## Background
A supplier of automation parts sells online and by catalogue to small machine builders. They need a servo motor with built-in position feedback and two fixed cables, for a horizontal positioning axis. A separate 200 V drive feeds it and guards it against overload. Builders swap motors in the field and fit their own connectors. The maker is a small-motor works; its press dies have at most four stations and its moulds no slides.

## Goals
- 20,000 a year, for at most 45 euros each to make.
- 100 W at 3,000 rpm: 0.32 N m continuous, 0.95 N m peak, 5,000 rpm top speed.
- Shaft load of 76 N radially at the middle of the key and 39 N axially either way, for 20,000 hours at 3,000 rpm.
- Feedback on 5 V as RS-422 pairs: two channels of 2,000 pulses a turn, an index and three commutation signals, true within 0.1 degree over a turn.
- A cable bears a pull of 60 N, since people lift motors by it.

## Constraints
- The motor alone fits the common 40 mm servo flange: pilot 30 h7, 2.5 mm high; four 4.5 mm holes on a 46 mm circle; shaft 8 h6, 25 mm long, with a 3 mm key, 14 mm long.
- It also mounts on the customer's upright machine face, which has two M6 threads 72 mm apart, 25.5 mm below the shaft axis. At least 14 mm of shaft stands clear of that face.
- Room at the machine: 95 mm wide, 65 mm high and 110 mm deep behind the face, without loose cable.
- At most 850 g without cables.
- Power cable at least 1 m, feedback cable at least 0.4 m, both with open ends.
- Dry, dusty indoor air up to 40 °C. The machine takes heat like a 200 x 200 x 6 mm aluminium plate.
- All metal that can be touched is earthed; winding to frame withstands 1,500 V.

**Design reasoning**

## What the numbers ask for

The flange fixes the frame at 40 mm square. With a stator bore of 20 mm and 34 mm of magnet, the rated torque needs a shear stress in the air gap of 0.32 / (2π × 0.010² × 0.034) = 15 kPa, and the peak 44 kPa. That calls for rare-earth magnets, a small gap and a winding that sheds heat well.

The radial load acts 15 mm in front of the flange. With bearing centres 3.5 and 54.5 mm behind it, the front bearing carries 76 × 69.5 / 51 = 104 N and the rear one 28 N.

## Three choices that fix the layout

| Question | Chosen | Rejected, and why |
|---|---|---|
| Outer wall | The lamination stack itself, between two brackets | A 1.5 mm aluminium sleeve. The grooves for the flange screws come within 18.6 mm of the axis, so the yoke would shrink from 2.7 to 1.2 mm, just half a tooth's width. It also adds a part to pay for. |
| Machine mounting | Standard flange plus a separate plate | Feet cast on the front bracket. They save four screws, but need a second die and spoil the standard flange. |
| Feedback | Glass disc, read by light | A magnet and chip on the shaft's end. Cheaper, but uncalibrated ones err by some tenths of a degree; the brief allows 0.1. |

The cables leave through a hood that reaches 34 mm from the axis. On top it would stand 67 mm above the plate's foot, over the 65 allowed. On the side it stays within the plate's half width of 42.5 mm.

## Stator and winding

Twelve teeth, 2.4 mm wide, each carry one coil, so the coil ends stand only about 4 mm out of the stack. A coil has 75 turns of 0.265 mm wire, 0.30 mm over its enamel. They fill 70% of its side and leave a 1 mm lane for a 0.8 mm winding needle.

I estimate 0.35 N m per ampere, hence 0.91 A rated. At 8.8 ohms a phase the copper loses 3 × 0.91² × 8.8 = 22 W cold. The current density is 0.91 / 0.055 = 16.5 A/mm², too much for coils standing in air. So filled epoxy bonds the coils to the front bracket, and the heat leaves through the flange.

Liners of PEN film stand 1.5 mm out of the iron at each end. A winding board links the coils, so no wires cross by hand. The sheets' bonding coat insulates, so one laser seam in a groove along the underside earths them all.

## Rotor and bearings

Two NdFeB rings with eight poles are glued to a 15 mm core turned in one piece with the shaft. At 5,000 rpm their rim runs at 5 m/s, which stresses them by 7,500 × 5² = 0.2 MPa against a strength of roughly 80, so they need no sleeve. The second ring's poles are shifted 7.5 degrees against cogging. The air gap is 0.3 mm; each bracket's spigot sits in the stack's bore with 0.02 mm of radial play, which keeps the gap even.

The front 608 bearing is fixed both ways. The rear 696 slides in its seat under a 25 N wave spring, so the shaft can grow with heat. With 104 N radially and 39 + 25 N axially, the front bearing's equivalent load is about 173 N. With a rating of 3.3 kN that gives (3,300 / 173)³ million turns, or over 38,000 hours at 3,000 rpm. The rear one, with about 60 N on a rating of 1.2 kN, lasts 44,000.

The shaft's weakest loaded section is the 7.6 mm relief at the rear end of the front bearing's seat: 1,340 N mm / 43 mm³ = 31 MPa in bending. Tripled for sharp corners that is 93 MPa, against about 250 that C45 bears in rotating bending.

## Reading 2,000 lines in a hot housing

At 11 mm radius a line pitch is 0.035 mm. The disc is centred under a camera until its track runs within 0.005 mm, which costs 0.005 / 11 rad = 0.03 degree. The hub is clamped on a copy of the shaft's tail meanwhile, so its play is centred out; the real tail's run-out and its difference in size from the copy come on top and must still be worked out. The hub stops on a shaft shoulder, so no one sets the gap. The emitter shines through the disc from the main board; the detector lies beneath. A notch in the dust ring lets a key reach the hub's set screw to trim the zero.

## Pieces, materials and processes

At 20,000 a year dies and moulds pay, and they serve the cost limit.

| Piece | Material | Process and what it asks |
|---|---|---|
| Adapter plate | Mild steel S235 | Laser-cut from 10 mm plate, faced to 9, bored, tapped |
| Front and rear bracket | Aluminium A380 | Die-cast with draft; seats turned from 0.4 mm stock |
| Lamination, 76 | Electrical steel M400-50A | Stamped in four stations; stack ground to 38 mm |
| End insulator, encoder base | PPS-GF40 | Moulded, straight pull |
| Emitter holder, encoder cover | PBT-GF30; V0 grade for the cover | Moulded, no slides |
| Shaft | Steel C45 | Turned, key seat milled, seats ground |
| Balancing rings, disc hub | Brass C360, aluminium 6061-T6 | Turned |
| Gasket, cable clamps | FKM, galvanised steel | Die-cut, stamped |
| Three boards | FR4 | Etched, soldered |

Steel makes the plate about 145 g heavier than aluminium, but the mass limit allows it, it is cheap, and its M4 threads stand repeated motor changes. Nine millimetres leave 16 mm of shaft clear.

Bearings, magnets, slot liners, glass disc, circlips, connectors, grommets, warning label and screws are bought.

## Cables that survive being lifted by

Behind each grommet a ferrule, crimped on the jacket, takes the pull; its 11 mm flange cannot pass the 9.5 mm hole. A clamp plate with a hexagonal hole stops push and twist. The earth core is the longest, so it goes taut last. The power cable leaves forward and has 49 mm in which to turn aside before the plate.

## Building and servicing it

1. Bond, weld and grind the stack; insulate and wind it; solder on the winding board; pot it on the front bracket and test at 1,500 V.
2. Fit the front bearing, then the balanced rotor from the rear, wave spring, rear bracket and four tie screws.
3. Connect power and earth. Fit encoder base, disc, holder and main board.
4. Plug in the encoder cable, set the zero with direct current holding the rotor, and close the cover. A service loop lets the cover lift with the plug mated. Stick the warning label on top of the stack.
5. Screw the motor to the plate. The corner grooves let a straight hex key reach all four screws, and the pilot restores the alignment after a swap.

## Check against the brief

| Target | Verdict |
|---|---|
| 0.32 N m continuous, 100 W | To be tested; estimated winding temperature 115 °C |
| 0.95 N m peak | To be tested; 0.95 / 0.35 = 2.7 A, and 2.8 A is provided for |
| 5,000 rpm | To be tested; 0.35 × 524 / 3 × √3 = 106 V between lines, before winding drops |
| Shaft loads, 20,000 h | Fatigue life met, 38,000 h; grease life at about 105 °C to be tested, once a grease for that heat is specified and its life worked out |
| Feedback signals, 0.1 degree | To be tested; centring uses 0.03, before the tail's errors |
| Cable pull 60 N | To be tested |
| Flange, shaft and machine interfaces | Met; 16 mm of shaft clear |
| Room | Met: 85 wide, 55 high, 96 deep |
| 850 g | Met by estimate: 730 g |
| Cable lengths, open ends | Met: about 1.2 and 0.5 m |
| Dust | To be tested |
| Earthing and 1,500 V | Earth path provided; both to be tested |
| 20,000 a year, 45 euros | Processes suit the volume; not costed, so 45 euros isn't shown and must be added up before tooling is ordered. The sleeveless stack, castings and mouldings serve the price |

Trade-offs, and risks that remain:

- The plate alone cannot cool the motor; the rating needs the machine behind it.
- At about 105 °C the rear bracket burns a hand, and builders work beside it. So a hot-surface warning label, a yellow triangle 18.5 mm wide over its rounded corners, sits on top of the stack, and the instructions in the box, still to be written, must say to guard the motor where hands can reach it in service and to let it cool before a swap. Neither makes it cooler, so the hazard stays open: the buyer must still be asked who supplies a guard.
- There is no winding temperature sensor, so the drive's cut-out must be set correctly. Liners of PET film would bear about 130 °C, which leaves some 15 K. That is too little between a live winding and the frame, so the liners are of PEN, a class F film: 155 - 115 = 40 K, at a higher price.
- The encoder is estimated at 90 °C, but its detector board sits nearest the 105 °C rear bracket, and some encoder parts bear only 105 °C. Its own temperature must be worked out before release; if it comes too near, that board needs hotter-rated parts.
- The detector's pin-out must be confirmed against its data sheet before boards are ordered.
- The shaft has no lip seal, and I claim no IP rating.
- An inward push above 25 N overcomes the spring, and the shaft shifts by the front bearing's axial play. The brief's 39 N does so: either the buyer agrees to that shift, which is still to be asked, or the spring must be stronger.

design.py (build123d, millimetres) builds the pieces and their assembly, and ends with product, the parts list, where each made piece names the folder of its shop programs. Its other words: bodies: what moves as one, the first standing still; joins: how the copies of a body hold; joints: a tree, each at 0 in the pose drawn; cables: drawn only; order: each copy with the way it comes from, and how far; show: about six seconds of the product at work; stands: false if it is held, hung or bolted down; mounted: what a wall, door or bench holds; part_of: the larger machine; in_place: wound, tied or threaded where it sits; carries: the load of its use; yearly: how many are made in a year; spec: the ratings, loads, sizes and flows of such a product; drives: what moves each axis; tools: tool points with their payload. Part 1 of 2:

FILE: design.py
"""AC servo motor, 40 mm frame, 100 W, 200 V, with optical encoder, on its adapter plate.

The motor's pieces are built about its axis: z runs rearward, +x points to the cable hood.
"""
import math

from build123d import *


# Body
FRAME = 40
GROOVE_AT, GROOVE_R, LIP_R = 12, 4, 1  # corner grooves: wall from the axis, bottom, lips
FLOOR_R, FLOOR_L, FLOOR_RUN_OUT, FLOOR_TIP_R = 19.7, 3.2, 45, 2.5  # raised groove floor: radius, length on the rear bracket, angle and blend of its tip
FRONT_L, STACK_L, REAR_L, BODY_L = 12.5, 38, 10.5, 87
GASKET_GAP = 0.8
Z_STACK = FRONT_L
Z_REAR = Z_STACK + STACK_L
Z_FACE = Z_REAR + REAR_L
Z_COVER = Z_FACE + GASKET_GAP
Z_END, COVER_L = BODY_L, BODY_L - Z_COVER
Z_MIDDLE = Z_STACK + STACK_L / 2
LEAD_IN = 0.3
LABEL_W, LABEL_T, LABEL_R = 20, 0.1, 1  # hot-surface warning label, on top of the stack

# Flange of the 40 mm servo frame: pilot 30 h7, four holes on a 46 circle
EAR_T, EAR_R = 5, 2
PILOT_D, PILOT_H, PILOT_PLAY = 30, 2.5, 0.01
BOLT_CIRCLE, BOLT_D, BOLT_HOLE, BOLT_L = 46, 4, 4.5, 12
LOCK_D, LOCK_BORE, LOCK_T = 7.6, 4.1, 0.9  # DIN 127 B4
KNURLS, KNURL_DEPTH = 36, 0.12  # straight knurl on the heads of the flange screws

# Adapter plate
AXIS_H = 33
PLATE_T, PLATE_H, PLATE_TOP, PLATE_FOOT, PLATE_SIDE, PLATE_BREAK = 9, 55, 50, 85, 15, 0.3
MOUNT_HOLE, MOUNT_SPAN, MOUNT_H = 6.6, 72, 7.5  # for M6 bolts

# Die-cast brackets
STOCK, CAST_DRAFT, CORE_DRAFT, CAST_R = 0.4, 1, 2, 0.8
ROOM_R, REAR_FLOOR, FRONT_FLOOR = 16.9, 3, 3.5  # room for the coil ends
SPIGOT_H, SPIGOT_PLAY, SPIGOT_STOCK, UNDERCUT, UNDERCUT_W = 1.3, 0.04, 0.25, 0.3, 0.6
BOSS_R, BOSS_SLOPE, SHOULDER_T, SHOULDER_BORE, REAR_BORE = 13.2, 28, 1.5, 17, 11
TIE_FAR, TIE_NEAR, SCREW_FAR, SCREW_NEAR = 16.7, 8.7, 16.5, 8.6  # tie screws and cover screws beside the grooves
TIE_D, TIE_L, TIE_HOLE, TIE_SINK_D, TIE_SINK, TIE_DRILLED = 2.5, 50, 2.8, 4.7, 2.7, 7
PIN_D, PIN_L, PIN_AT, PIN_DRILLED = 1.5, 6, 18.3, 3  # clocking pins
HOOD_AT, HOOD_R, HOOD_FLARE = 26, 8, 12  # cable hood
POCKET_R, HOOD_WALL, GROMMET_HOLE = 5.7, 2.5, 9.5
WINDOW_FROM, WINDOW_TO, WINDOW_W, WINDOW_R = 13.8, 18, 10, 1.2  # for the power plug; it leaves a sealing land of 2 on the stack
EARTH_D, EARTH_L, EARTH_R, EARTH_ANGLE, LUG_T, LUG_L, LUG_H, LUG_TURN = 3, 4, 12.5, 55, 0.8, 8, 4, -22

# Stator: 12 slots, one coil on each tooth
SLOTS, SHEET, BORE_D = 12, 0.5, 20
SHEETS = round(STACK_L / SHEET)  # the nominal count: the stack is built to height and ground to STACK_L within 0.05
WELD_W, WELD_DEPTH, WELD_R = 2.4, 0.4, 0.5  # groove along the underside for the laser seam that earths every sheet
TOOTH_W, MOUTH_W, TIP_AT, SLOT_AT, SLOT_R = 2.4, 1.6, 10.7, 15.9, 0.3
LINER_T, LINER_MOUTH, LINER_CUFF = 0.125, 1.4, 1.5  # the liner's lips cover the tooth tips, and its cuffs give 1.5 of path to the iron
WEDGE_W, WEDGE_T = 2.8, 0.25  # lies on both lips and shuts the liner
STAR_T, STAR_PLAY, STAR_LEAD_IN = 1.7, 0.03, 0.2
GUARD_H, FINGER_H, GUARD_T, INNER_GUARD_R, OUTER_GUARD_R = 4.4, 3.5, 0.8, 10.4, 15.8
STAR_PEG_D, STAR_PEG_HOLE, STAR_PEG_L, STAR_PEG_AT, STAR_PEG_ANGLE, STAR_LUG_R = 1.1, 1.2, 2, 17.2, 75, 0.8  # locate the insulators on the stack
TAB_W, TAB_H, TAB_ANGLES = 2, 0.7, (60, 180, 300)  # locate the winding board
# A coil's side is 7.6 mm2, and its 75 turns fill 70% of that; the lane between two coils passes a needle of 0.8.
TURNS, COPPER_D, MAGNET_WIRE_D = 75, 0.265, 0.3  # bare, and over its enamel
COIL_FROM, COIL_TO, COIL_GAP, COIL_BEND = 11.2, SLOT_AT - LINER_T, 1, 0.25
RESIN_BORE, RESIN_D, RESIN_OVER = 21.3, 32.8, 0.8  # the potting round the rear coil ends and over the winding board
MOULD_DRAFT, MOULD_R = 0.5, 0.4

# Rotor: two ring magnets, magnetised on the shaft with 8 poles each
POLES, STAGGER, CORE_D, CORE_L = 8, 7.5, 15, 34  # the core is turned as part of the shaft
MAGNET_T, MAGNET_BREAK, GLUE = 2.2, 0.15, 0.04
STOP_D, STOP_T, STOP_GAP = 16, 1, 0.4  # the collar that the magnets stop on, and their gap to the front spigot; 1 is left to the rear one
BALANCE_D, BALANCE_BORE, BALANCE_T, BALANCE_PLAY = 14, 10, 2.5, 0.04
Z_CORE = Z_STACK + SPIGOT_H + STOP_GAP
Z_STOP, Z_CORE_END = Z_CORE - STOP_T, Z_CORE + CORE_L

# Bearings: bore, outside, width, inner ring's rim
FRONT_BEARING, REAR_BEARING = (8, 22, 7, 12.5), (6, 15, 5, 8.9)  # 608-2Z and 696-2Z
Z_BEARING, WAVE_GAP, WAVE_INTO = 52, 2.6, 0.2
BOND_PLAY, FLOAT_PLAY = 0.02, 0.01  # front seat G6 with retaining compound, rear seat G6 and free to slide
BORE_CLIP, BORE_CLIP_T, SHAFT_CLIP, SHAFT_CLIP_T, CLIP_PLAY = 23, 1, 7.6, 0.8, 0.1  # DIN 472 22x1 and DIN 471 8x0.8

# Shaft end 8 h6 x 25
SHAFT_D, SHAFT_OUT, SHAFT_BREAK = 8, 25, 0.5
SHAFT_UNDER, SEAT_OVER = 0.005, 0.005  # shaft end h6, bearing seats k5
NECK_D, STEM_D, STEM_BREAK, TAIL_D, TAIL_PLAY = 8, 5.9, 0.15, 4, 0.01  # the disc hub stops on the end of the stem
CENTRE_D, RELIEF_W, RELIEF_DEPTH = 2, 1, 0.2
KEY_W, KEY_L, KEY_DEPTH, KEY_END, KEY_GRIP = 3, 14, 1.8, 3, 0.02  # DIN 6885 A 3x3x14 in a P9 seat

# Encoder
MOUNT_L, RIM_T, BASE_T, BASE_BORE, BASE_SPIGOT, BASE_PLAY = 4, 0.8, 1.4, 8.6, 1.3, 0.2
RIBS, RIB_R, RIB_CRUSH = 6, 0.5, 0.04  # crush ribs centre the base in the bracket's register without play
RING_R, RING_T, RING_H, RING_DRAFT = 13.6, 0.9, 11, 0.8  # dust ring
BASE_SCREW_AT, BASE_SCREW_D, BASE_SCREW_L, BASE_HOLE, POST_R = 11.6, 2, 6, 2.3, 2
BASE_SINK_D, BASE_SINK, BASE_POST_R = 4.1, 2.4, 2.85  # the base screws' heads lie under the face of the base
RING_SCREW_AT, RING_SCREW_ANGLE, RING_SCREW_L, RING_DRILLED = 15.5, 135, 20, 4.6  # through board, ring and base into the bracket
TRACK_R, DISC_D, DISC_BORE, DISC_T, DISC_LIFT = 11, 26, 11.6, 1, 2.5  # the bore's play is for centring the track
HUB_D, HUB_L, HUB_FLANGE_D, HUB_FLANGE_T, GRUB_D, GRUB_L, GRUB_AT = 11.5, 7, 14, 1.2, 2.5, 3, 4.6
HUB_FLAT = 5.2  # under the set screw; it clocks the disc's pattern to the screw within 1.5 degrees
HEX_KEY, SETTING_W = 1.3, 7  # the set screw's key, and the notch in which it swings the disc 11 degrees each way
LED_D, LED_RIM_D, LED_RIM_T, LED_PITCH, LED_PLAY, LED_HOLE, SEAT_R, SEAT_H = 3, 3.8, 1, 2.54, 0.2, 0.8, 2.8, 4.3
Z_RING = Z_FACE + MOUNT_L + RIM_T
Z_DETECTOR = Z_FACE + MOUNT_L + BASE_T
Z_DISC = Z_DETECTOR + DISC_LIFT
Z_HUB = Z_DISC - HUB_FLANGE_T
Z_TAIL = Z_HUB + HUB_L
Z_MAIN = Z_RING + RING_H

# Boards and plugs
BOARD_T, DETECTOR_T, BOARD_R = 1, 0.8, 1
DETECTOR_FROM, DETECTOR_W, TONGUE_TO, TONGUE_W = 7.3, 14, 17.8, 14
PEG_D, PEG_HOLE, PEG_X, PEG_Y = 1.1, 1.5, -8.6, 5.1  # play to set the sensor on the track's radius from the base's spigot before it is glued
LINK_AT, LINK_PITCH, LINK_PIN, LINK_HOLE = 16.3, 1.27, 0.4, 0.65  # pin header between the boards
LINK_W, LINK_SOCKET_H, LINK_ENGAGED, LINK_TAIL = 2.1, 4.4, 3.2, 0.8
WINDING_D, WINDING_BORE, WINDING_EAR_TO, WINDING_EAR_W = 32.2, 22.4, 17.7, 9.4
WIRE_HOLE, WIRE_R, LEAD_ANGLE, LEAD_OUT = 0.6, 12.4, 7.5, 0.3  # both ends of each coil go through the winding board
PHASES = {"U": (11, 2, 5, 8), "V": (0, 3, 6, 9), "W": (1, 4, 7, 10)}  # the teeth that each phase is wound on, in series
POWER_AT, POWER_SOCKET, POWER_PITCH, POWER_GRIP = 15.7, (3.8, 8.4, 6.6), 2.5, 2
SIGNAL_AT, SIGNAL_SOCKET, SIGNAL_GRIP = 5.8, (5.4, 17, 4.3), 2
NOTCH_W, NOTCH_H = DETECTOR_W + 1, BASE_T - RIM_T + DETECTOR_T + 1.2  # clears the detector board and its parts
PLUG_WALL, PLUG_FLOOR, PLUG_GRIP = 0.7, 1.2, 0.03
Z_WINDING = Z_REAR + GUARD_H
Z_POWER = Z_WINDING + BOARD_T
Z_SIGNAL = Z_MAIN + BOARD_T

# Cover
COVER_LIP_R, COVER_BLEND_R, COVER_EDGE_R = 1.5, 1.5, 1
WALL, GASKET_T, GASKET_W = 1.5, 1, 2
COVER_SCREW_L, COVER_SINK_D, COVER_SINK, COVER_HOLE, COVER_POST_R = 25, 4.8, 7, 2.75, 2.8
POST_FAR, POST_NEAR, POST_HEAD_R = 16, 8.35, 3.5  # the posts stand a little inboard of their screws
DOWEL_D, DOWEL_SINK, COVER_DRILLED = 4.5, 1, 8.6  # hollow dowels on the cover, which limit the gasket's squeeze

# Cables
POWER_D, SIGNAL_D, SLEEVE_D, SLEEVE_SHORT, BAND_W, BAND_T = 6.5, 7.5, 8.2, 3, 3, 0.8
CORE_WIRE_D, PAIR_D, CABLE_LEAD = 1.3, 1, 1.5
PAIR_PITCH, PAIR_GAP, LOOP_BEND, LOOP_LAY = 2, 0.2, 4.2, 20  # the encoder pairs: pitch in the plug, gap under the cover's roof, bend and lay of their bundle
LOOP_FROM, LOOP_TO, LOOP_OUT, LOOP_BACK = -5, 15.8, 4, -7.6  # their service loop over the main board: its ends in x, its two legs in y
GROMMET_D, GROMMET_LIP, GROMMET_OVER, GROMMET_UNDER = 11, 1.2, 0.2, 0.5  # as sold: larger than its hole, smaller than its cable
FERRULE_D, FERRULE_L, FERRULE_T, FERRULE_BITE, FERRULE_HEX, HEX_R = 11, 4, 0.5, 0.5, 8, 1  # crimped to a hexagon
CLAMP_T, CLAMP_R, CLAMP_EAR_R, CLAMP_HOLE, CLAMP_PLAY = 1, 5.8, 2.3, 2.4, 0.2  # holds a ferrule against push and twist
CLAMP_BACK, CLAMP_SPAN, CLAMP_SCREW_D, CLAMP_SCREW_L, CLAMP_DRILLED = 5.7, 10, 2, 6, 7.2  # its screws in the rear bracket
TAPPING_D, TAPPING_L, TAPPING_PILOT, TAPPING_DEPTH, CLAMP_SEAT = 2.2, 6, 1.7, 5.5, 6.5  # its screws and its seat in the cover
LIP_POCKET = GROMMET_LIP + FERRULE_T  # under each clamp
Z_CLAMP = Z_END - CLAMP_SEAT

UP = (Align.CENTER, Align.CENTER, Align.MIN)
DOWN = (Align.CENTER, Align.CENTER, Align.MAX)


def tan(degrees):
    return math.tan(math.radians(degrees))


def polar(radius, degrees):
    return radius * math.cos(math.radians(degrees)), radius * math.sin(math.radians(degrees))


BOLTS = [polar(BOLT_CIRCLE / 2, 45 + 90 * k) for k in range(4)]
QUARTERS = ((1, 1), (-1, 1), (-1, -1), (1, -1))
TIES = [(x * TIE_FAR, y * TIE_NEAR) for x, y in QUARTERS]
COVER_SCREWS = [(y * SCREW_NEAR, x * SCREW_FAR) for x, y in QUARTERS]
CLAMP_EARS = [(-CLAMP_BACK, side * CLAMP_SPAN / 2) for side in (1, -1)]
CLAMP_SCREWS = [(HOOD_AT + x, y) for x, y in CLAMP_EARS]
STAR_PEGS = [polar(STAR_PEG_AT, side * STAR_PEG_ANGLE) for side in (1, -1)]
WELD_GROOVE = [(side * (WELD_W / 2 - depth), FRAME / 2 - depth) for side in (1, -1) for depth in (0, WELD_DEPTH)[::side]]
COVER_POSTS = [(math.copysign(POST_NEAR, x), math.copysign(POST_FAR, y)) for x, y in COVER_SCREWS]
BASE_SCREWS = [(0, BASE_SCREW_AT), (0, -BASE_SCREW_AT)]
RING_SCREWS = [polar(RING_SCREW_AT, RING_SCREW_ANGLE + a) for a in (0, 180)]
PEGS = [(PEG_X, PEG_Y), (PEG_X, -PEG_Y)]
LINK_NETS = ["Z", "B", "A", "LED", "+5V", "GND", "U", "V", "W"]
LINK_PINS = [(-LINK_AT, (k - (len(LINK_NETS) - 1) / 2) * LINK_PITCH) for k in range(len(LINK_NETS))]
MOUNTS = [(side * MOUNT_SPAN / 2, MOUNT_H - AXIS_H) for side in (1, -1)]
PIN, EARTH, HOOD, EMITTER = (-PIN_AT, 0), polar(EARTH_R, EARTH_ANGLE), (HOOD_AT, 0), (-TRACK_R, 0)
HALF_SLOT = 180 / SLOTS
TEETH = [2 * HALF_SLOT * k for k in range(SLOTS)]
COIL_ENDS = [(tooth - LEAD_ANGLE, tooth + LEAD_ANGLE) for tooth in TEETH]  # the angles of each coil's start and finish


# Sketches that several pieces share

def half_section(points, rounded=(), radius=CAST_R):
    """A section (r, z) to revolve, with the listed corners rounded."""
    with BuildSketch(Plane.XZ) as section:
        Polygon(*points, align=None)
        for k in rounded:
            fillet(section.vertices().sort_by_distance((*points[k], 0))[0], radius)
    return section.sketch


def hood_section(inset):
    with BuildSketch() as hood:
        x, y = polar(HOOD_R - inset, 90 - HOOD_FLARE)
        root = FRAME / 2 - inset - 1
        flared = y + (HOOD_AT + x - root) * tan(HOOD_FLARE)
        with BuildLine():
            flanks = Polyline((HOOD_AT + x, y), (root, flared), (root, -flared), (HOOD_AT + x, -y))
            ThreePointArc(flanks @ 1, (HOOD_AT + HOOD_R - inset, 0), flanks @ 0)
        make_face()
    return hood.sketch


def frame_section(hood=False):
    """The square with its four corner grooves."""
    with BuildSketch() as frame:
        Rectangle(FRAME, FRAME)
        with GridLocations(2 * GROOVE_AT + FRAME, 2 * GROOVE_AT + FRAME, 2, 2):
            RectangleRounded(FRAME, FRAME, GROOVE_R, mode=Mode.SUBTRACT)
        if hood:
            add(hood_section(0))
        fillet([v for v in frame.vertices() if math.isclose(max(abs(v.X), abs(v.Y)), FRAME / 2)], LIP_R)
    return frame.sketch


def cover_section(inset=0):
    """The square with the round wall of the encoder room in its grooves."""
    half = FRAME / 2 - inset
    with BuildSketch() as cover:
        Rectangle(2 * half, 2 * (GROOVE_AT - inset))
        Rectangle(2 * (GROOVE_AT - inset), 2 * half)
        Circle(FLOOR_R - inset)
        add(hood_section(inset))
        fillet([v for v in cover.vertices() if math.isclose(math.hypot(v.X, v.Y), FLOOR_R - inset)], COVER_BLEND_R)
        fillet([v for v in cover.vertices() if math.isclose(v.X, half) and abs(v.Y) < GROOVE_AT - inset - 0.1], LIP_R)
        fillet([v for v in cover.vertices() if math.isclose(math.hypot(v.X, v.Y), math.hypot(half, GROOVE_AT - inset))], max(COVER_LIP_R - inset, 0.6))
    return cover.sketch


def flank(radius, inset=0):
    """Half the width of a slot at that distance from the axis."""
    return radius * tan(HALF_SLOT) - (TOOTH_W / 2 + inset) / math.cos(math.radians(HALF_SLOT))


def slot_corners():
    side = [(BORE_D / 2 - 1, MOUTH_W / 2), (TIP_AT, MOUTH_W / 2), (TIP_AT, flank(TIP_AT)), (SLOT_AT, flank(SLOT_AT))]
    return [(x, -y) for x, y in side] + side[::-1]


def slot_body(start, end, inset=0, radius=SLOT_R):
    """A slot without its mouth, between two distances from the axis."""
    with BuildSketch() as slot:
        Polygon((start, -flank(start, inset)), (end, -flank(end, inset)), (end, flank(end, inset)), (start, flank(start, inset)), align=None)
        fillet(slot.vertices(), radius)
    return slot.sketch


def hexagon(flats):
    with BuildSketch() as section:
        RegularPolygon(flats / 2, 6, major_radius=False, rotation=30)
        fillet(section.vertices(), HEX_R)
    return section.sketch


def drafted(section, start, length, angle):
    """A section drawn out from the height start; it narrows along length (negative: downward), or widens if the angle is negative."""
    with BuildPart() as prism:
        extrude(Pos(0, 0, start) * section, amount=length)
        draft(prism.faces().sort_by(Axis.Z)[1:-1], Plane.XY.offset(start), angle * math.copysign(1, length))
    return prism.part


def posts(places, radius, start, length, angle=MOULD_DRAFT):
    """Round posts or core pins from the height start, that narrow along length (negative: downward)."""
    narrow = radius - abs(length) * tan(angle)
    with BuildPart() as cones:
        with Locations(*[(x, y, start + length / 2) for x, y in places]):
            Cone(*(radius, narrow)[::1 if length > 0 else -1], abs(length))
    return cones.part


# Housing

PLATE_CORNERS = [(side * w / 2, h - AXIS_H) for side in (1, -1)
                 for w, h in ((PLATE_FOOT, 0), (PLATE_FOOT, PLATE_SIDE), (PLATE_TOP, PLATE_H))[::side]]


def make_adapter_plate():
    with BuildPart() as plate:
        with BuildSketch():
            Polygon(*PLATE_CORNERS, align=None)
            Circle(PILOT_D / 2, mode=Mode.SUBTRACT)
            with Locations(*MOUNTS):
                Circle(MOUNT_HOLE / 2, mode=Mode.SUBTRACT)
        extrude(amount=PLATE_T)
        chamfer(plate.edges().filter_by(Plane.XY), PLATE_BREAK)
        with Locations(*BOLTS):
            Hole(BOLT_D / 2)
    return plate.part


def lug_reliefs(face, way):
    """Cored room for the lugs of an end insulator, from a bracket's cast face (way: into the metal)."""
    depth = STOCK + STAR_T + LEAD_IN
    with BuildSketch() as reliefs:
        with Locations(*[Rot(0, 0, side * STAR_PEG_ANGLE) for side in (1, -1)]):
            SlotCenterPoint((ROOM_R - 1, 0), (STAR_PEG_AT - LEAD_IN, 0), 2 * (STAR_LUG_R + 2 * LEAD_IN))
    return [drafted(relief, face - way * STOCK, way * depth, CORE_DRAFT) for relief in reliefs.faces()]


def front_room():
    """Room for the coil ends, cored down round the bearing boss."""
    top, boss = FRONT_L + STOCK, FRONT_BEARING[2] + SHOULDER_T
    tip, tube_r, lean = top + SPIGOT_H, BORE_D / 2 + SPIGOT_STOCK, tan(CORE_DRAFT)
    root_r = tube_r + (top - boss) * tan(CAST_DRAFT)
    edge = boss - (BOSS_R - root_r) * tan(BOSS_SLOPE)
    return half_section([(ROOM_R + (tip - FRONT_L) * lean, tip), (ROOM_R - (FRONT_L - FRONT_FLOOR) * lean, FRONT_FLOOR), (BOSS_R + (edge - FRONT_FLOOR) * lean, FRONT_FLOOR),
                         (BOSS_R, edge), (root_r, boss), (tube_r - SPIGOT_H * tan(CAST_DRAFT), tip)], rounded=(1, 2, 3, 4))


def front_casting():
    top, seat_r, seat_l = FRONT_L + STOCK, FRONT_BEARING[1] / 2 - STOCK, FRONT_BEARING[2]
    nose, tip = -PILOT_H - STOCK, top + SPIGOT_H
    tube_r, bore_r, lean = BORE_D / 2 + SPIGOT_STOCK, SHOULDER_BORE / 2 - STOCK, tan(CORE_DRAFT)
    with BuildPart() as casting:
        add(drafted(frame_section(), -STOCK, top + STOCK, CAST_DRAFT))
        with BuildSketch(Plane.XY.offset(-STOCK)):
            RectangleRounded(FRAME, FRAME, EAR_R)
        extrude(amount=EAR_T + STOCK, taper=CAST_DRAFT)
        revolve(half_section([(0, nose), (PILOT_D / 2 + STOCK, nose), (PILOT_D / 2 + STOCK + PILOT_H * lean, -STOCK), (ROOM_R + CAST_R, -STOCK),
                              (tube_r, top), (tube_r, tip), (0, tip)], rounded=(2,)))
        revolve(front_room(), mode=Mode.SUBTRACT)
        add(lug_reliefs(FRONT_L, -1), mode=Mode.SUBTRACT)
        # Cored bearing seat
        revolve(half_section([(0, nose), (seat_r, nose), (seat_r - (seat_l - STOCK - nose) * lean, seat_l - STOCK), (bore_r, seat_l - STOCK),
                              (bore_r - (tip - seat_l) * lean, tip), (0, tip)], rounded=(2,)), mode=Mode.SUBTRACT)
    return casting.part


def spigot_outline():
    """(r, height over the face) of a bracket's spigot, from its tip to its root, which is sunk under the face, and back to the face."""
    r = (BORE_D - SPIGOT_PLAY) / 2
    return [(r - LEAD_IN, SPIGOT_H), (r, SPIGOT_H - LEAD_IN), (r, -UNDERCUT), (r + UNDERCUT_W, -UNDERCUT), (OUTER_GUARD_R, 0)]


def spigot_cut(face, way):
    """Section of what the lathe takes off a bracket's face toward the stack."""
    return half_section([(r, face + way * h) for r, h in [(0, SPIGOT_H), *spigot_outline(), (FRAME, 0), (FRAME, SPIGOT_H + 1), (0, SPIGOT_H + 1)]])


def make_front_bracket():
    pilot_r, seat_r, seat_l = (PILOT_D - PILOT_PLAY) / 2, (FRONT_BEARING[1] + BOND_PLAY) / 2, FRONT_BEARING[2]
    groove, end = -BORE_CLIP_T - CLIP_PLAY, FRONT_L + SPIGOT_H
    with BuildPart() as bracket:
        add(front_casting())
        revolve(spigot_cut(FRONT_L, 1), mode=Mode.SUBTRACT)
        # Flange face, pilot, bearing seat and ring groove
        revolve(half_section([(0, -PILOT_H - 1), (FRAME, -PILOT_H - 1), (FRAME, 0), (pilot_r, 0), (pilot_r, LEAD_IN - PILOT_H), (pilot_r - LEAD_IN, -PILOT_H),
                              (seat_r + LEAD_IN, -PILOT_H), (seat_r, LEAD_IN - PILOT_H), (seat_r, groove), (BORE_CLIP / 2, groove), (BORE_CLIP / 2, 0), (seat_r, 0),
                              (seat_r, seat_l), (SHOULDER_BORE / 2, seat_l), (SHOULDER_BORE / 2, end), (0, end)]), mode=Mode.SUBTRACT)
        with Locations(*BOLTS):
            Hole(BOLT_HOLE / 2)
        with Locations(Plane.XY.offset(FRONT_L)):
            with Locations(*TIES):
                Hole(TIE_D / 2, TIE_DRILLED)
            with Locations(PIN):
                Hole(PIN_D / 2, PIN_DRILLED)
    return bracket.part


REAR_SEAT_L = Z_BEARING + REAR_BEARING[2] + WAVE_GAP - Z_REAR


def window_section():
    with BuildSketch() as window:
        with Locations(((WINDOW_FROM + WINDOW_TO) / 2, 0)):
            RectangleRounded(WINDOW_TO - WINDOW_FROM, WINDOW_W, WINDOW_R)
    return window.sketch


def window():
    """The core for the power plug's window, which widens from the stack toward the encoder."""
    return drafted(window_section(), -STOCK, REAR_L + 2 * STOCK, -CORE_DRAFT)


HOOD_FLOOR = REAR_L - LIP_POCKET - HOOD_WALL


def rear_casting():
    top, tip, floor = REAR_L + STOCK, -SPIGOT_H - STOCK, REAR_L - REAR_FLOOR
    boss_r, seat_r, bore_r, lean = BORE_D / 2 + SPIGOT_STOCK, REAR_BEARING[1] / 2 - STOCK, REAR_BORE / 2 - STOCK, tan(CORE_DRAFT)
    with BuildPart() as casting:
        add(drafted(frame_section(hood=True), top, -top - STOCK, CAST_DRAFT))
        # Raised groove floor with its rounded run-out, and the bearing boss
        knee = REAR_L - FLOOR_L
        revolve(half_section([(0, tip), (boss_r, tip), (boss_r, 0), (FLOOR_R - knee * tan(FLOOR_RUN_OUT), 0), (FLOOR_R - (top - knee) * tan(CAST_DRAFT), knee), (FLOOR_R, top), (0, top)],
                             rounded=(4,), radius=FLOOR_TIP_R))
        # Room for the coil ends and the winding board
        revolve(half_section([(ROOM_R - tip * lean, tip), (ROOM_R - floor * lean, floor), (boss_r + floor * tan(CAST_DRAFT), floor), (boss_r + tip * tan(CAST_DRAFT), tip)],
                             rounded=(1, 2)), mode=Mode.SUBTRACT)
        add(lug_reliefs(0, 1), mode=Mode.SUBTRACT)
        # Cored bearing seat
        revolve(half_section([(0, tip), (seat_r, tip), (seat_r - (REAR_SEAT_L - STOCK - tip) * lean, REAR_SEAT_L - STOCK), (bore_r, REAR_SEAT_L - STOCK),
                              (bore_r - (top - REAR_SEAT_L) * lean, top), (0, top)], rounded=(2,)), mode=Mode.SUBTRACT)
        add(window(), mode=Mode.SUBTRACT)
        # The power cable's grommet sits in a wall between two pockets
        add(posts([HOOD], POCKET_R + (LIP_POCKET + STOCK) * lean, top, -LIP_POCKET - STOCK, CORE_DRAFT), mode=Mode.SUBTRACT)
        add(posts([HOOD], GROMMET_HOLE / 2, HOOD_FLOOR + HOOD_WALL, -HOOD_WALL, CORE_DRAFT), mode=Mode.SUBTRACT)
        add(posts([HOOD], POCKET_R + (HOOD_FLOOR + STOCK) * lean, -STOCK, HOOD_FLOOR + STOCK, CORE_DRAFT), mode=Mode.SUBTRACT)
    return casting.part


def make_rear_bracket():
    seat_r = (REAR_BEARING[1] + FLOAT_PLAY) / 2
    with BuildPart() as bracket:
        add(rear_casting())
        revolve(spigot_cut(0, -1), mode=Mode.SUBTRACT)
        # Bearing seat, shaft passage and encoder face
        revolve(half_section([(0, -SPIGOT_H), (seat_r + LEAD_IN, -SPIGOT_H), (seat_r, LEAD_IN - SPIGOT_H), (seat_r, REAR_SEAT_L), (REAR_BORE / 2, REAR_SEAT_L),
                              (REAR_BORE / 2, REAR_L - LEAD_IN), (REAR_BORE / 2 + LEAD_IN, REAR_L), (FRAME, REAR_L), (FRAME, REAR_L + 1), (0, REAR_L + 1)]), mode=Mode.SUBTRACT)
        with Locations(Plane.XY.offset(REAR_L)):
            with Locations(*TIES):
                CounterBoreHole(TIE_HOLE / 2, TIE_SINK_D / 2, TIE_SINK)
            with Locations(*COVER_SCREWS):
                CounterBoreHole(TIE_D / 2, TIE_SINK_D / 2, DOWEL_SINK, COVER_DRILLED)
            with Locations(*CLAMP_SCREWS):
                Hole(CLAMP_SCREW_D / 2, CLAMP_DRILLED)
            with Locations(*BASE_SCREWS):
                Hole(BASE_SCREW_D / 2)
            with Locations(*RING_SCREWS):
                Hole(BASE_SCREW_D / 2, RING_DRILLED)
            with Locations(EARTH):
                Hole(EARTH_D / 2)
        with Locations(PIN):
            Cylinder(PIN_D / 2, PIN_DRILLED, align=UP, mode=Mode.SUBTRACT)
    return bracket.part


def make_encoder_cover():
    roof, seat, clamp, foot = COVER_L - WALL, COVER_L - COVER_SINK, COVER_L - CLAMP_SEAT, -GASKET_GAP - DOWEL_SINK
    lean = tan(MOULD_DRAFT)
    with BuildPart() as cover:
        add(drafted(cover_section(), 0, COVER_L, MOULD_DRAFT))
        fillet(cover.faces().sort_by(Axis.Z)[-1].edges(), COVER_EDGE_R)
        add(drafted(cover_section(WALL), 0, roof, MOULD_DRAFT), mode=Mode.SUBTRACT)
        fillet(cover.faces().filter_by(Axis.Z).sort_by(Axis.Z)[1].edges(), MOULD_R)
        # Screw posts, joined fully to the corners of the wall, wider round the sunk heads, each ending in a hollow dowel
        add(posts(COVER_POSTS + COVER_SCREWS, COVER_POST_R + roof * lean, roof, -roof))
        add(posts(COVER_POSTS, POST_HEAD_R, roof, seat - WALL - roof))
        add(posts(COVER_SCREWS, DOWEL_D / 2, 0, foot))
        add(posts(COVER_SCREWS, COVER_SINK_D / 2, COVER_L, -COVER_SINK), mode=Mode.SUBTRACT)
        add(posts(COVER_SCREWS, COVER_HOLE / 2 + (seat - foot) * lean, foot, seat - foot), mode=Mode.SUBTRACT)
        # Seat of the cable clamp in the end of the hood; the encoder cable's grommet sits in a wall between two pockets
        with BuildSketch() as block:
            add(cover_section(WALL / 2))
            with Locations((HOOD_AT - CLAMP_BACK - CLAMP_EAR_R, 0)):
                Rectangle(FRAME, FRAME, align=(Align.MIN, Align.CENTER), mode=Mode.INTERSECT)
        add(drafted(block.sketch, roof, clamp - roof, MOULD_DRAFT))
        add(posts([HOOD], POCKET_R, clamp, LIP_POCKET), mode=Mode.SUBTRACT)
        add(posts([HOOD], GROMMET_HOLE / 2, clamp + LIP_POCKET, WALL), mode=Mode.SUBTRACT)
        add(posts([HOOD], POCKET_R, COVER_L, LIP_POCKET + WALL - CLAMP_SEAT), mode=Mode.SUBTRACT)
        add(posts(CLAMP_SCREWS, TAPPING_PILOT / 2 + TAPPING_DEPTH * lean, clamp, TAPPING_DEPTH), mode=Mode.SUBTRACT)
    return cover.part


def make_cable_clamp():
    with BuildPart() as clamp:
        with BuildSketch():
            with BuildLine():
                for centre, radius in (((0, 0), CLAMP_R), *((ear, CLAMP_EAR_R) for ear in CLAMP_EARS)):
                    CenterArc(centre, radius, 0, 360)
            make_hull()
            add(hexagon(FERRULE_HEX + CLAMP_PLAY), mode=Mode.SUBTRACT)
            with Locations(*CLAMP_EARS):
                Circle(CLAMP_HOLE / 2, mode=Mode.SUBTRACT)
        extrude(amount=CLAMP_T)
    return clamp.part


def gasket_section():
    with BuildSketch() as gasket:
        add(cover_section())
        add(cover_section(GASKET_W), mode=Mode.SUBTRACT)
        with Locations(*COVER_POSTS):
            Circle(POST_HEAD_R - 0.2)
        with Locations(*COVER_SCREWS):
            Circle(DOWEL_D / 2, mode=Mode.SUBTRACT)
    return gasket.sketch


def make_cover_gasket():
    with BuildPart() as gasket:
        extrude(gasket_section(), amount=GASKET_T)
    return gasket.part


# Stator

def make_lamination():
    with BuildPart() as lamination:
        with BuildSketch() as sheet:
            add(frame_section())
            Polygon(*WELD_GROOVE[::-1], align=None, mode=Mode.SUBTRACT)
            fillet([sheet.vertices().sort_by_distance((*corner, 0))[0] for corner in WELD_GROOVE], WELD_R)
            Circle(BORE_D / 2, mode=Mode.SUBTRACT)
            with PolarLocations(0, SLOTS, HALF_SLOT):
                add(slot_body(TIP_AT, SLOT_AT), mode=Mode.SUBTRACT)
                Rectangle(TIP_AT + SLOT_R, MOUTH_W, align=(Align.MIN, Align.CENTER), mode=Mode.SUBTRACT)
            with Locations(*STAR_PEGS):
                Circle(STAR_PEG_HOLE / 2, mode=Mode.SUBTRACT)
            with Locations(*TIES):
                Circle(TIE_HOLE / 2, mode=Mode.SUBTRACT)
            with Locations(PIN):
                Circle(PIN_D / 2, mode=Mode.SUBTRACT)
        extrude(amount=SHEET)
    return lamination.part


LINER_L = STACK_L + 2 * LINER_CUFF


def make_slot_liner():
    with BuildPart() as liner:
        with BuildSketch():
            add(slot_body(TIP_AT, SLOT_AT))
            add(slot_body(TIP_AT + LINER_T, SLOT_AT - LINER_T, LINER_T, SLOT_R - LINER_T), mode=Mode.SUBTRACT)
            Rectangle(COIL_FROM, LINER_MOUTH, align=(Align.MIN, Align.CENTER), mode=Mode.SUBTRACT)
        extrude(amount=LINER_L)
    return liner.part


def make_slot_wedge():
    with BuildPart() as wedge:
        Box(WEDGE_T, WEDGE_W, LINER_L, align=(Align.MIN, Align.CENTER, Align.MIN))
    return wedge.part


STAR_R = OUTER_GUARD_R + GUARD_T + LINER_T


def star_opening():
    """What the star plate leaves free over one slot: it takes the liner's cuff, with a lead-in at both teeth."""
    with BuildPart() as opening:
        for height, side in ((0, STAR_LEAD_IN), (2 * STAR_LEAD_IN, STAR_PLAY), (STAR_T, STAR_PLAY)):
            add(Pos(0, 0, height) * slot_body(BORE_D / 2 - 1, SLOT_AT + STAR_PLAY, -side, SLOT_R + side).face())
        loft(ruled=True)
    return opening.part


def make_end_insulator():
    top, lean = GUARD_H + TAB_H, tan(MOULD_DRAFT)
    with BuildPart() as insulator:
        # Star plate between an inner and an outer guard; the outer one overhangs the liners' ends and is their stop
        revolve(half_section([(INNER_GUARD_R, 0), (STAR_R, 0), (STAR_R, STAR_T), (STAR_R - (top - STAR_T) * tan(CORE_DRAFT), top), (OUTER_GUARD_R + top * lean, top), (OUTER_GUARD_R, STAR_T),
                              (INNER_GUARD_R + GUARD_T, STAR_T), (INNER_GUARD_R + GUARD_T - FINGER_H * lean, FINGER_H), (INNER_GUARD_R + FINGER_H * lean, FINGER_H)]))
        # Two lugs with pegs, which enter the stack one way round only
        with BuildSketch():
            with Locations(*[Rot(0, 0, side * STAR_PEG_ANGLE) for side in (1, -1)]):
                SlotCenterPoint((STAR_R, 0), (STAR_PEG_AT, 0), 2 * STAR_LUG_R)
        extrude(amount=STAR_T)
        add(posts(STAR_PEGS, STAR_PEG_D / 2, 0, -STAR_PEG_L))
        chamfer(insulator.edges().group_by(Axis.Z)[0], LEAD_IN)
        with PolarLocations(0, SLOTS, HALF_SLOT):
            add(star_opening(), mode=Mode.SUBTRACT)
        # Of the inner guard a finger is left on each tooth, so that needle and wedges pass
        with BuildSketch(Plane.XY.offset(STAR_T)):
            with PolarLocations(0, SLOTS, HALF_SLOT):
                add(slot_body(BORE_D / 2 - 1, WIRE_R, -STAR_PLAY, SLOT_R + STAR_PLAY))
        extrude(amount=FINGER_H, mode=Mode.SUBTRACT)
        # The outer guard carries the winding board, and three tabs locate it
        with BuildSketch(Plane.XY.offset(GUARD_H)):
            Circle(STAR_R + 1)
            with Locations(*[Pos(*polar(STAR_R, a)) * Rot(0, 0, a) for a in TAB_ANGLES]):
                Rectangle(4 * GUARD_T, TAB_W, mode=Mode.SUBTRACT)
        extrude(amount=TAB_H, mode=Mode.SUBTRACT)
    return insulator.part


def make_coil():
    width, length = TOOTH_W + 2 * LINER_T, STACK_L + 2 * STAR_T
    with BuildPart() as coil:
        for radius in (COIL_FROM, SLOT_AT):
            build = radius * tan(HALF_SLOT) - COIL_GAP / 2 / math.cos(math.radians(HALF_SLOT)) - width / 2
            with BuildSketch(Plane.YZ.offset(radius)):
                RectangleRounded(width + 2 * build, length + 2 * build, COIL_BEND + build)
        loft(ruled=True)
        Cylinder(COIL_TO, 2 * length, mode=Mode.INTERSECT)
        # Start and finish stand up through the winding board
        with Locations(*[(*polar(WIRE_R, a), STACK_L / 2) for a in COIL_ENDS[0]]):
            Cylinder(MAGNET_WIRE_D / 2, GUARD_H + BOARD_T + LEAD_OUT, align=UP)
        with BuildSketch(Plane.YZ):
            RectangleRounded(width, length, COIL_BEND)
        extrude(amount=SLOT_AT, mode=Mode.SUBTRACT)
    return coil.part


def winding_board_section():
    with BuildSketch() as board:
        Circle(WINDING_D / 2)
        with Locations((WINDING_EAR_TO / 2, 0)):
            RectangleRounded(WINDING_EAR_TO, WINDING_EAR_W, BOARD_R)
        with Locations(*[Pos(*polar(OUTER_GUARD_R + GUARD_T, a)) * Rot(0, 0, a) for a in TAB_ANGLES]):
            RectangleRounded(2 * GUARD_T + 0.4, TAB_W + 0.6, 0.5, mode=Mode.SUBTRACT)
        Circle(WINDING_BORE / 2, mode=Mode.SUBTRACT)
    return board.sketch


def make_winding_board():
    with BuildPart() as board:
        extrude(winding_board_section(), amount=BOARD_T)
        with Locations(*[polar(WIRE_R, a) for ends in COIL_ENDS for a in ends]):
            Hole(WIRE_HOLE / 2)
    return board.part


def make_potting():
    """Resin cast under vacuum round a mandrel in the bore: it fills the front bracket's room and the slots, and covers the rear coil ends and the winding board."""
    front, rear, insulator = Z_STACK - STAR_T, Z_REAR + STAR_T, make_end_insulator()
    with BuildPart() as resin:
        revolve(front_room())
        split(bisect_by=Plane.XY.offset(front), keep=Keep.BOTTOM)
        add(Pos(0, 0, rear) * bush(RESIN_BORE, RESIN_D, Z_POWER + RESIN_OVER - rear, 0))
        # The needle's lane and the mouth of each slot
        with BuildSketch(Plane.XY.offset(front)):
            with PolarLocations(0, SLOTS, HALF_SLOT):
                for start, end, width in ((TIP_AT + LINER_T + WEDGE_T, COIL_TO - SLOT_R, COIL_GAP), (BORE_D / 2, TIP_AT + LINER_T, LINER_MOUTH)):
                    with Locations((start, 0)):
                        Rectangle(end - start, width, align=(Align.MIN, Align.CENTER))
        extrude(amount=rear - front)
        for start in (front, Z_REAR):
            add(Pos(0, 0, start) * bush(BORE_D - 1, 2 * INNER_GUARD_R, STAR_T, 0), mode=Mode.SUBTRACT)
        with Locations((0, 0, Z_MIDDLE)):
            with PolarLocations(0, SLOTS):
                add(make_coil(), mode=Mode.SUBTRACT)
        add([Pos(0, 0, Z_STACK) * Rot(180, 0, 0) * insulator, Pos(0, 0, Z_REAR) * insulator], mode=Mode.SUBTRACT)
        extrude(Pos(0, 0, Z_WINDING) * winding_board_section(), amount=BOARD_T, mode=Mode.SUBTRACT)
        with Locations((POWER_AT, 0, Z_POWER)):
            Box(*POWER_SOCKET, align=UP, mode=Mode.SUBTRACT)
    return resin.part


# Rotor

Z_KEY = -SHAFT_OUT + KEY_END + KEY_L / 2
Z_NECK = Z_CORE_END + BALANCE_T
Z_STEP = Z_BEARING + REAR_BEARING[2] + 2 * LEAD_IN
END_R, FRONT_SEAT_R, COLLAR_R = (SHAFT_D - SHAFT_UNDER) / 2, (FRONT_BEARING[0] + SEAT_OVER) / 2, (BALANCE_BORE - BALANCE_PLAY) / 2
REAR_SEAT_R, TAIL_R = (REAR_BEARING[0] + SEAT_OVER) / 2, (TAIL_D - TAIL_PLAY) / 2


def shaft_outline():
    """(r, z) from the output end to the encoder end, with a grinding relief beside each ground seat."""
    groove, shoulder = -SHAFT_CLIP_T - CLIP_PLAY, FRONT_BEARING[2]

    def relief(r, z):
        return [(r - RELIEF_DEPTH, z), (r - RELIEF_DEPTH, z + RELIEF_W), (r, z + RELIEF_W)]

    def lead(r, z):
        return [(r, z - LEAD_IN), (r - LEAD_IN, z)]

    return [(END_R - SHAFT_BREAK, -SHAFT_OUT), (END_R, SHAFT_BREAK - SHAFT_OUT), (END_R, groove), (SHAFT_CLIP / 2, groove), (SHAFT_CLIP / 2, 0), (FRONT_SEAT_R, 0),
            (FRONT_SEAT_R, shoulder - RELIEF_W), (FRONT_SEAT_R - RELIEF_DEPTH, shoulder - RELIEF_W), (FRONT_SEAT_R - RELIEF_DEPTH, shoulder), (COLLAR_R, shoulder),
            (COLLAR_R, Z_STOP), (STOP_D / 2, Z_STOP), (STOP_D / 2, Z_CORE), *relief(CORE_D / 2, Z_CORE), *lead(CORE_D / 2, Z_CORE_END),
            (COLLAR_R, Z_CORE_END), *lead(COLLAR_R, Z_NECK), (NECK_D / 2, Z_NECK), (NECK_D / 2, Z_BEARING), *relief(REAR_SEAT_R, Z_BEARING), (REAR_SEAT_R, Z_STEP),
            (STEM_D / 2, Z_STEP + LEAD_IN), (STEM_D / 2, Z_HUB - STEM_BREAK), (STEM_D / 2 - STEM_BREAK, Z_HUB), *relief(TAIL_R, Z_HUB), *lead(TAIL_R, Z_TAIL)]


def make_shaft():
    centre = CENTRE_D / 2 / tan(30)
    with BuildPart() as shaft:
        revolve(half_section([(0, centre - SHAFT_OUT), (CENTRE_D / 2, -SHAFT_OUT), *shaft_outline(), (CENTRE_D / 2, Z_TAIL), (0, Z_TAIL - centre)]))
        with BuildSketch(Plane.XZ.offset(KEY_DEPTH - SHAFT_D / 2)):
            with Locations((0, Z_KEY)):
                SlotOverall(KEY_L, KEY_W - KEY_GRIP, rotation=90)
        extrude(amount=-KEY_W, mode=Mode.SUBTRACT)
    return shaft.part


def bush(bore, outside, length, edge=LEAD_IN):
    with BuildPart() as ring:
        Cylinder(outside / 2, length, align=UP)
        Hole(bore / 2)
        if edge:
            chamfer(ring.edges().filter_by(GeomType.CIRCLE), edge)
    return ring.part


def make_balancing_ring():
    return bush(BALANCE_BORE, BALANCE_D, BALANCE_T)


def make_magnet():
    return bush(CORE_D + 2 * GLUE, CORE_D + 2 * MAGNET_T, CORE_L / 2, MAGNET_BREAK)


# Encoder

def make_disc_hub():
    with BuildPart() as hub:
        Cylinder(HUB_FLANGE_D / 2, HUB_FLANGE_T, align=UP)
        Cylinder(HUB_D / 2, HUB_L, align=UP)
        Hole(TAIL_D / 2)
        chamfer(hub.edges().group_by(Axis.Z)[-1] + hub.edges().group_by(Axis.Z)[0], LEAD_IN)
        with Locations((0, HUB_FLAT, HUB_FLANGE_T)):
            Box(HUB_D, HUB_D, HUB_L, align=(Align.CENTER, Align.MIN, Align.MIN), mode=Mode.SUBTRACT)
        with Locations(Pos(0, HUB_D / 2, GRUB_AT) * Rot(-90, 0, 0)):
            Hole(GRUB_D / 2, HUB_D / 2)
    return hub.part


def make_code_disc():
    with BuildSketch() as bore:
        Circle(DISC_BORE / 2)
        with Locations((0, HUB_FLAT + (DISC_BORE - HUB_D) / 2)):
            Rectangle(DISC_D, DISC_D, align=(Align.CENTER, Align.MIN), mode=Mode.SUBTRACT)
    with BuildPart() as disc:
        Cylinder(DISC_D / 2, DISC_T, align=UP)
        extrude(bore.sketch, amount=DISC_T, mode=Mode.SUBTRACT)
    return disc.part


def make_encoder_base():
    rim = MOUNT_L + RIM_T
    with BuildPart() as base:
        with BuildSketch(Plane.XY.offset(MOUNT_L)):
            Circle(RING_R + RING_T)
            with Locations(*RING_SCREWS):
                Circle(POST_R)
        extrude(amount=RIM_T)
        add(posts([(0, 0)], RING_R - BASE_PLAY / 2, rim, BASE_T - RIM_T))  # centres the dust ring
        add(posts([(0, 0)], (REAR_BORE - BASE_PLAY) / 2 + MOUNT_L * tan(MOULD_DRAFT), MOUNT_L, -MOUNT_L - BASE_SPIGOT))
        chamfer(base.edges().group_by(Axis.Z)[0], LEAD_IN)
        add(posts(BASE_SCREWS, BASE_POST_R, MOUNT_L, -MOUNT_L))
        add(posts(RING_SCREWS, POST_R, MOUNT_L, -MOUNT_L))
        fillet(base.faces().filter_by(Axis.Z).filter_by_position(Axis.Z, MOUNT_L - 0.01, MOUNT_L + 0.01).sort_by(SortBy.AREA)[-1].inner_wires().edges(), MOULD_R)
        # Crush ribs, which run out into the spigot's tip
        with PolarLocations(REAR_BORE / 2 + RIB_CRUSH - RIB_R, RIBS):
            Cylinder(RIB_R, MOUNT_L, align=UP)
            Cylinder(RIB_R, BASE_SPIGOT / 2, align=DOWN)
            with Locations((0, 0, -BASE_SPIGOT / 2)):
                Cone(RIB_R - LEAD_IN, RIB_R, LEAD_IN, align=DOWN)
        add(posts(PEGS, PEG_D / 2, MOUNT_L + BASE_T, DETECTOR_T))
        add(posts([(0, 0)], BASE_BORE / 2, -BASE_SPIGOT, BASE_SPIGOT + MOUNT_L + BASE_T), mode=Mode.SUBTRACT)
        add(posts(BASE_SCREWS, BASE_SINK_D / 2, MOUNT_L + BASE_T, -BASE_SINK), mode=Mode.SUBTRACT)
        with Locations(*BASE_SCREWS, *RING_SCREWS):
            Hole(BASE_HOLE / 2)
    return base.part


SETTING_FLOOR = Z_HUB + GRUB_AT - HEX_KEY - Z_RING


def make_emitter_holder():
    lean = RING_H * tan(RING_DRAFT)
    with BuildPart() as holder:
        add(posts([(0, 0)], RING_R + RING_T, 0, RING_H, RING_DRAFT))
        add(posts(RING_SCREWS, POST_R, 0, RING_H, RING_DRAFT))
        add(posts([(0, 0)], RING_R, 0, RING_H, RING_DRAFT), mode=Mode.SUBTRACT)
        # Seat of the emitter, over the disc's track
        with BuildSketch(Plane.XY.offset(RING_H)):
            with Locations(EMITTER):
                Circle(SEAT_R)
                Rectangle(RING_R - TRACK_R + lean, 2 * SEAT_R, align=(Align.MAX, Align.CENTER))
            Circle(RING_R + RING_T / 2, mode=Mode.INTERSECT)
        extrude(amount=-SEAT_H)
        with Locations(Plane.XY.offset(RING_H)):
            with Locations(EMITTER):
                CounterBoreHole((LED_D + LED_PLAY) / 2, (LED_RIM_D + LED_PLAY) / 2, LED_RIM_T + LED_PLAY)
        add(posts(RING_SCREWS, BASE_HOLE / 2 + lean, 0, RING_H, RING_DRAFT), mode=Mode.SUBTRACT)
        # Notch over the detector board
        with Locations((-RING_R, 0)):
            Box(RING_R / 2, NOTCH_W, NOTCH_H, align=UP, mode=Mode.SUBTRACT)
        # Notch for the set screw's key, which trims the encoder's zero
        with Locations((0, RING_R, SETTING_FLOOR)):
            Box(SETTING_W, RING_R / 4, RING_H, align=UP, mode=Mode.SUBTRACT)
    return holder.part


def detector_board_section():
    with BuildSketch() as board:
        with Locations((-(DETECTOR_FROM + TONGUE_TO) / 2, 0)):
            RectangleRounded(TONGUE_TO - DETECTOR_FROM, DETECTOR_W, BOARD_R)
    return board.sketch


def make_detector_board():
    with BuildPart() as board:
        extrude(detector_board_section(), amount=DETECTOR_T)
        with Locations(*PEGS):
            Hole(PEG_HOLE / 2)
        with Locations(*LINK_PINS):
            Hole(LINK_HOLE / 2)
    return board.part


def main_board_section():
    outer = RING_R + RING_T
    with BuildSketch() as board:
        Circle(outer)
        with Locations((-TONGUE_TO / 2, 0)):
            RectangleRounded(TONGUE_TO, TONGUE_W, BOARD_R)
        with Locations(*RING_SCREWS):
            Circle(POST_R)
        fillet([v for v in board.vertices() if v.X < outer - 0.01 and math.isclose(math.hypot(v.X, v.Y), outer)], BOARD_R)
    return board.sketch


LED_LEADS = [(-TRACK_R, side * LED_PITCH / 2) for side in (-1, 1)]


def make_main_board():
    with BuildPart() as board:
        extrude(main_board_section(), amount=BOARD_T)
        with Locations(*RING_SCREWS):
            Hole(BASE_HOLE / 2)
        with Locations(*LINK_PINS):
            Hole(LINK_HOLE / 2)
        with Locations(*LED_LEADS):
            Hole(LED_HOLE / 2)
    return board.part

# Bought parts

def make_cap_screw(d, length, knurled=False):
    head, key = {2: (3.8, 1.5), 2.5: (4.5, 2), 4: (7, 3)}[d]  # ISO 4762
    with BuildPart() as screw:
        Cylinder(head / 2, d, align=UP)
        Cylinder(d / 2, length, align=DOWN)
        chamfer(screw.edges().group_by(Axis.Z)[-1] + screw.edges().group_by(Axis.Z)[0], d / 10)
        with BuildSketch(Plane.XY.offset(d)):
            RegularPolygon(key / 2, 6, major_radius=False)
        extrude(amount=-0.55 * d, mode=Mode.SUBTRACT)
        if knurled:
            with BuildSketch(Plane.XY.offset(d)):
                with PolarLocations(head / 2, KNURLS):
                    RegularPolygon(KNURL_DEPTH, 4)
            extrude(amount=-0.8 * d, mode=Mode.SUBTRACT)
    return screw.part


def make_pan_screw(d, length, head, height):
    with BuildPart() as screw:
        Cylinder(head / 2, height, align=UP)
        fillet(screw.edges().group_by(Axis.Z)[-1], height / 2)
        revolve(half_section([(0, 0), (0, -length), (d / 2 - LEAD_IN, -length), (d / 2, LEAD_IN - length), (d / 2, 0)]))
        with BuildSketch(Plane.XY.offset(height)):
            Rectangle(head / 2, d / 4)
            Rectangle(d / 4, head / 2)
        extrude(amount=-0.6 * height, mode=Mode.SUBTRACT)
    return screw.part


def make_set_screw():
    with BuildPart() as screw:
        Cylinder(GRUB_D / 2, GRUB_L, align=DOWN)
        chamfer(screw.edges().group_by(Axis.Z)[0], LEAD_IN)
        with BuildSketch():
            RegularPolygon(HEX_KEY / 2, 6, major_radius=False)
        extrude(amount=-1.2, mode=Mode.SUBTRACT)
    return screw.part


def make_spring_washer():
    with BuildPart() as washer:
        add(bush(LOCK_BORE, LOCK_D, LOCK_T, 0))
        Box(LOCK_D, 0.4, 2 * LOCK_T, align=(Align.MIN, Align.CENTER, Align.CENTER), mode=Mode.SUBTRACT)
    return washer.part


def make_inner_ring(bearing):
    bore, outside, width, rim = bearing
    with BuildPart() as ring:
        add(bush(bore, rim, width, 0))
        with Locations((0, 0, width / 2)):
            Torus((bore + outside) / 4, (outside - bore) / 7 + 0.02, mode=Mode.SUBTRACT)  # raceway
    return ring.part


def make_outer_ring(bearing):
    bore, outside, width, rim = bearing
    with BuildPart() as ring:
        Cylinder(outside / 2, width, align=UP)
        chamfer(ring.edges().filter_by(GeomType.CIRCLE), LEAD_IN)
        Hole(rim / 2 + 0.25)
        with Locations((0, 0, width / 2)):
            Torus((bore + outside) / 4, (outside - bore) / 7)  # the balls
    return ring.part


def make_bore_clip():
    with BuildPart() as clip:
        with BuildSketch():
            Circle(BORE_CLIP / 2)
            with Locations((0.6, 0)):
                Circle(BORE_CLIP / 2 - 1.9, mode=Mode.SUBTRACT)
            with Locations(polar(9, 22), polar(9, -22)):
                Circle(2)
                Circle(1, mode=Mode.SUBTRACT)
            Polygon((0, 0), polar(BORE_CLIP, -14), polar(BORE_CLIP, 14), align=None, mode=Mode.SUBTRACT)
        extrude(amount=BORE_CLIP_T)
    return clip.part


def make_shaft_clip():
    with BuildPart() as clip:
        with BuildSketch():
            with Locations((-0.35, 0)):
                Circle(SHAFT_CLIP / 2 + 1.15)
            with Locations(polar(5.3, 20), polar(5.3, -20)):
                Circle(1.4)
                Circle(0.6, mode=Mode.SUBTRACT)
            Circle(SHAFT_CLIP / 2, mode=Mode.SUBTRACT)
            Polygon((0, 0), polar(SHAFT_CLIP, -9), polar(SHAFT_CLIP, 9), align=None, mode=Mode.SUBTRACT)
        extrude(amount=SHAFT_CLIP_T)
    return clip.part


def make_wave_spring():
    bore, outside, strip, turns = 11.5, 14.4, 0.25, 3
    rise = (WAVE_GAP + WAVE_INTO - strip) / turns - 0.8 * strip * (turns - 1) / turns
    rims = [Edge.make_spline([Vector(*polar(d / 2, a), rise * (1 - math.cos(math.radians(3 * a))) / 2) for a in range(0, 360, 15)], periodic=True) for d in (bore, outside)]
    ring = Solid.extrude(Face.make_surface_from_curves(*rims), (0, 0, strip))
    with BuildPart() as spring:
        for k in range(turns):
            add(Pos(0, 0, k * (rise + 0.8 * strip)) * Rot(0, 0, 60 * k) * ring)
    return spring.part


def make_spring_pin():
    with BuildPart() as pin:
        Cylinder(PIN_D / 2, PIN_L)
        chamfer(pin.edges().filter_by(GeomType.CIRCLE), 0.15)
        Hole(PIN_D / 2 - 0.3)
    return pin.part


def make_key():
    with BuildPart() as key:
        with BuildSketch():
            SlotOverall(KEY_L, KEY_W, rotation=90)
        extrude(amount=KEY_W)
    return key.part


def make_emitter():
    with BuildPart() as led:
        Cylinder(LED_D / 2, 5.15, align=UP)
        fillet(led.edges().group_by(Axis.Z)[-1], LED_D / 2 - 0.1)
        Cylinder(LED_RIM_D / 2, LED_RIM_T, align=UP)
        with GridLocations(LED_PITCH, 0, 2, 1):
            Box(0.5, 0.5, 4, align=DOWN)
    return led.part


def make_pin_header():
    reach = Z_MAIN - LINK_SOCKET_H + LINK_ENGAGED - Z_DETECTOR
    with BuildPart() as header:
        with Locations((-LINK_AT, 0)):
            Box(LINK_W, len(LINK_PINS) * LINK_PITCH, 1, align=UP)
        with Locations(*[(x, y, -DETECTOR_T - LINK_TAIL) for x, y in LINK_PINS]):
            Box(LINK_PIN, LINK_PIN, reach + LINK_TAIL, align=UP)
    return header.part


def make_header_socket():
    with BuildPart() as socket:
        with Locations((-LINK_AT, 0)):
            Box(LINK_W, (len(LINK_PINS) + 0.3) * LINK_PITCH, LINK_SOCKET_H, align=DOWN)
        with Locations(*LINK_PINS):
            Box(LINK_PIN, LINK_PIN, BOARD_T + LINK_TAIL, align=UP)
        with Locations(*[(x, y, -LINK_SOCKET_H) for x, y in LINK_PINS]):
            Box(LINK_PIN - PLUG_GRIP, LINK_PIN - PLUG_GRIP, LINK_ENGAGED + 0.6, align=UP, mode=Mode.SUBTRACT)
    return socket.part


def make_plug(size, grip, under=0):
    """A keyed plug for a socket of that size, standing out of it by grip."""
    x, y, z = size
    with BuildPart() as plug:
        with Locations((0, 0, PLUG_FLOOR)):
            Box(x - 2 * PLUG_WALL - under, y - 2 * PLUG_WALL - under, z - PLUG_FLOOR + grip, align=UP)
            with Locations((x / 2 - PLUG_WALL, y / 6)):
                Box(PLUG_WALL, PLUG_WALL, z - PLUG_FLOOR + grip, align=UP)  # key
        with Locations((0, 0, z + grip)):
            Box(x - PLUG_WALL, y, grip / 2, align=DOWN)
    return plug.part


def make_socket(size):
    with BuildPart() as socket:
        Box(*size, align=UP)
        add(make_plug(size, POWER_GRIP, PLUG_GRIP), mode=Mode.SUBTRACT)
    return socket.part


def make_earth_lug():
    with BuildPart() as lug:
        with BuildSketch():
            Circle(2.75)
            SlotCenterPoint((LUG_L / 2, 0), (LUG_L, 0), 2.6)
            Circle(EARTH_D / 2 + 0.1, mode=Mode.SUBTRACT)
        extrude(amount=LUG_T)
        with BuildSketch(Plane.XY.offset(LUG_T)):
            with Locations((LUG_L, 0)):
                Circle(1.2)
                Circle(CORE_WIRE_D / 2, mode=Mode.SUBTRACT)
        extrude(amount=LUG_H - LUG_T)
    return lug.part


def make_grommet(cable, wall, boot):
    """Its outer lip runs on as a tapered boot, which keeps the cable off the pocket's rim."""
    bore, waist, rim = (cable - GROMMET_UNDER) / 2, (GROMMET_HOLE + GROMMET_OVER) / 2, GROMMET_D / 2
    with BuildPart() as grommet:
        revolve(half_section([(bore, -boot), (bore + GROMMET_LIP, -boot), (rim, -GROMMET_LIP), (rim, 0), (waist, 0), (waist, wall), (rim, wall), (rim, wall + GROMMET_LIP),
                              (bore, wall + GROMMET_LIP)], rounded=(1, 7), radius=0.5))
    return grommet.part


def make_ferrule(cable):
    """As crimped into the jacket; its flange is wider than the grommet's hole."""
    with BuildPart() as ferrule:
        Cylinder(FERRULE_D / 2, FERRULE_T, align=UP)
        extrude(hexagon(FERRULE_HEX), amount=FERRULE_L)
        Hole((cable - FERRULE_BITE) / 2)
    return ferrule.part
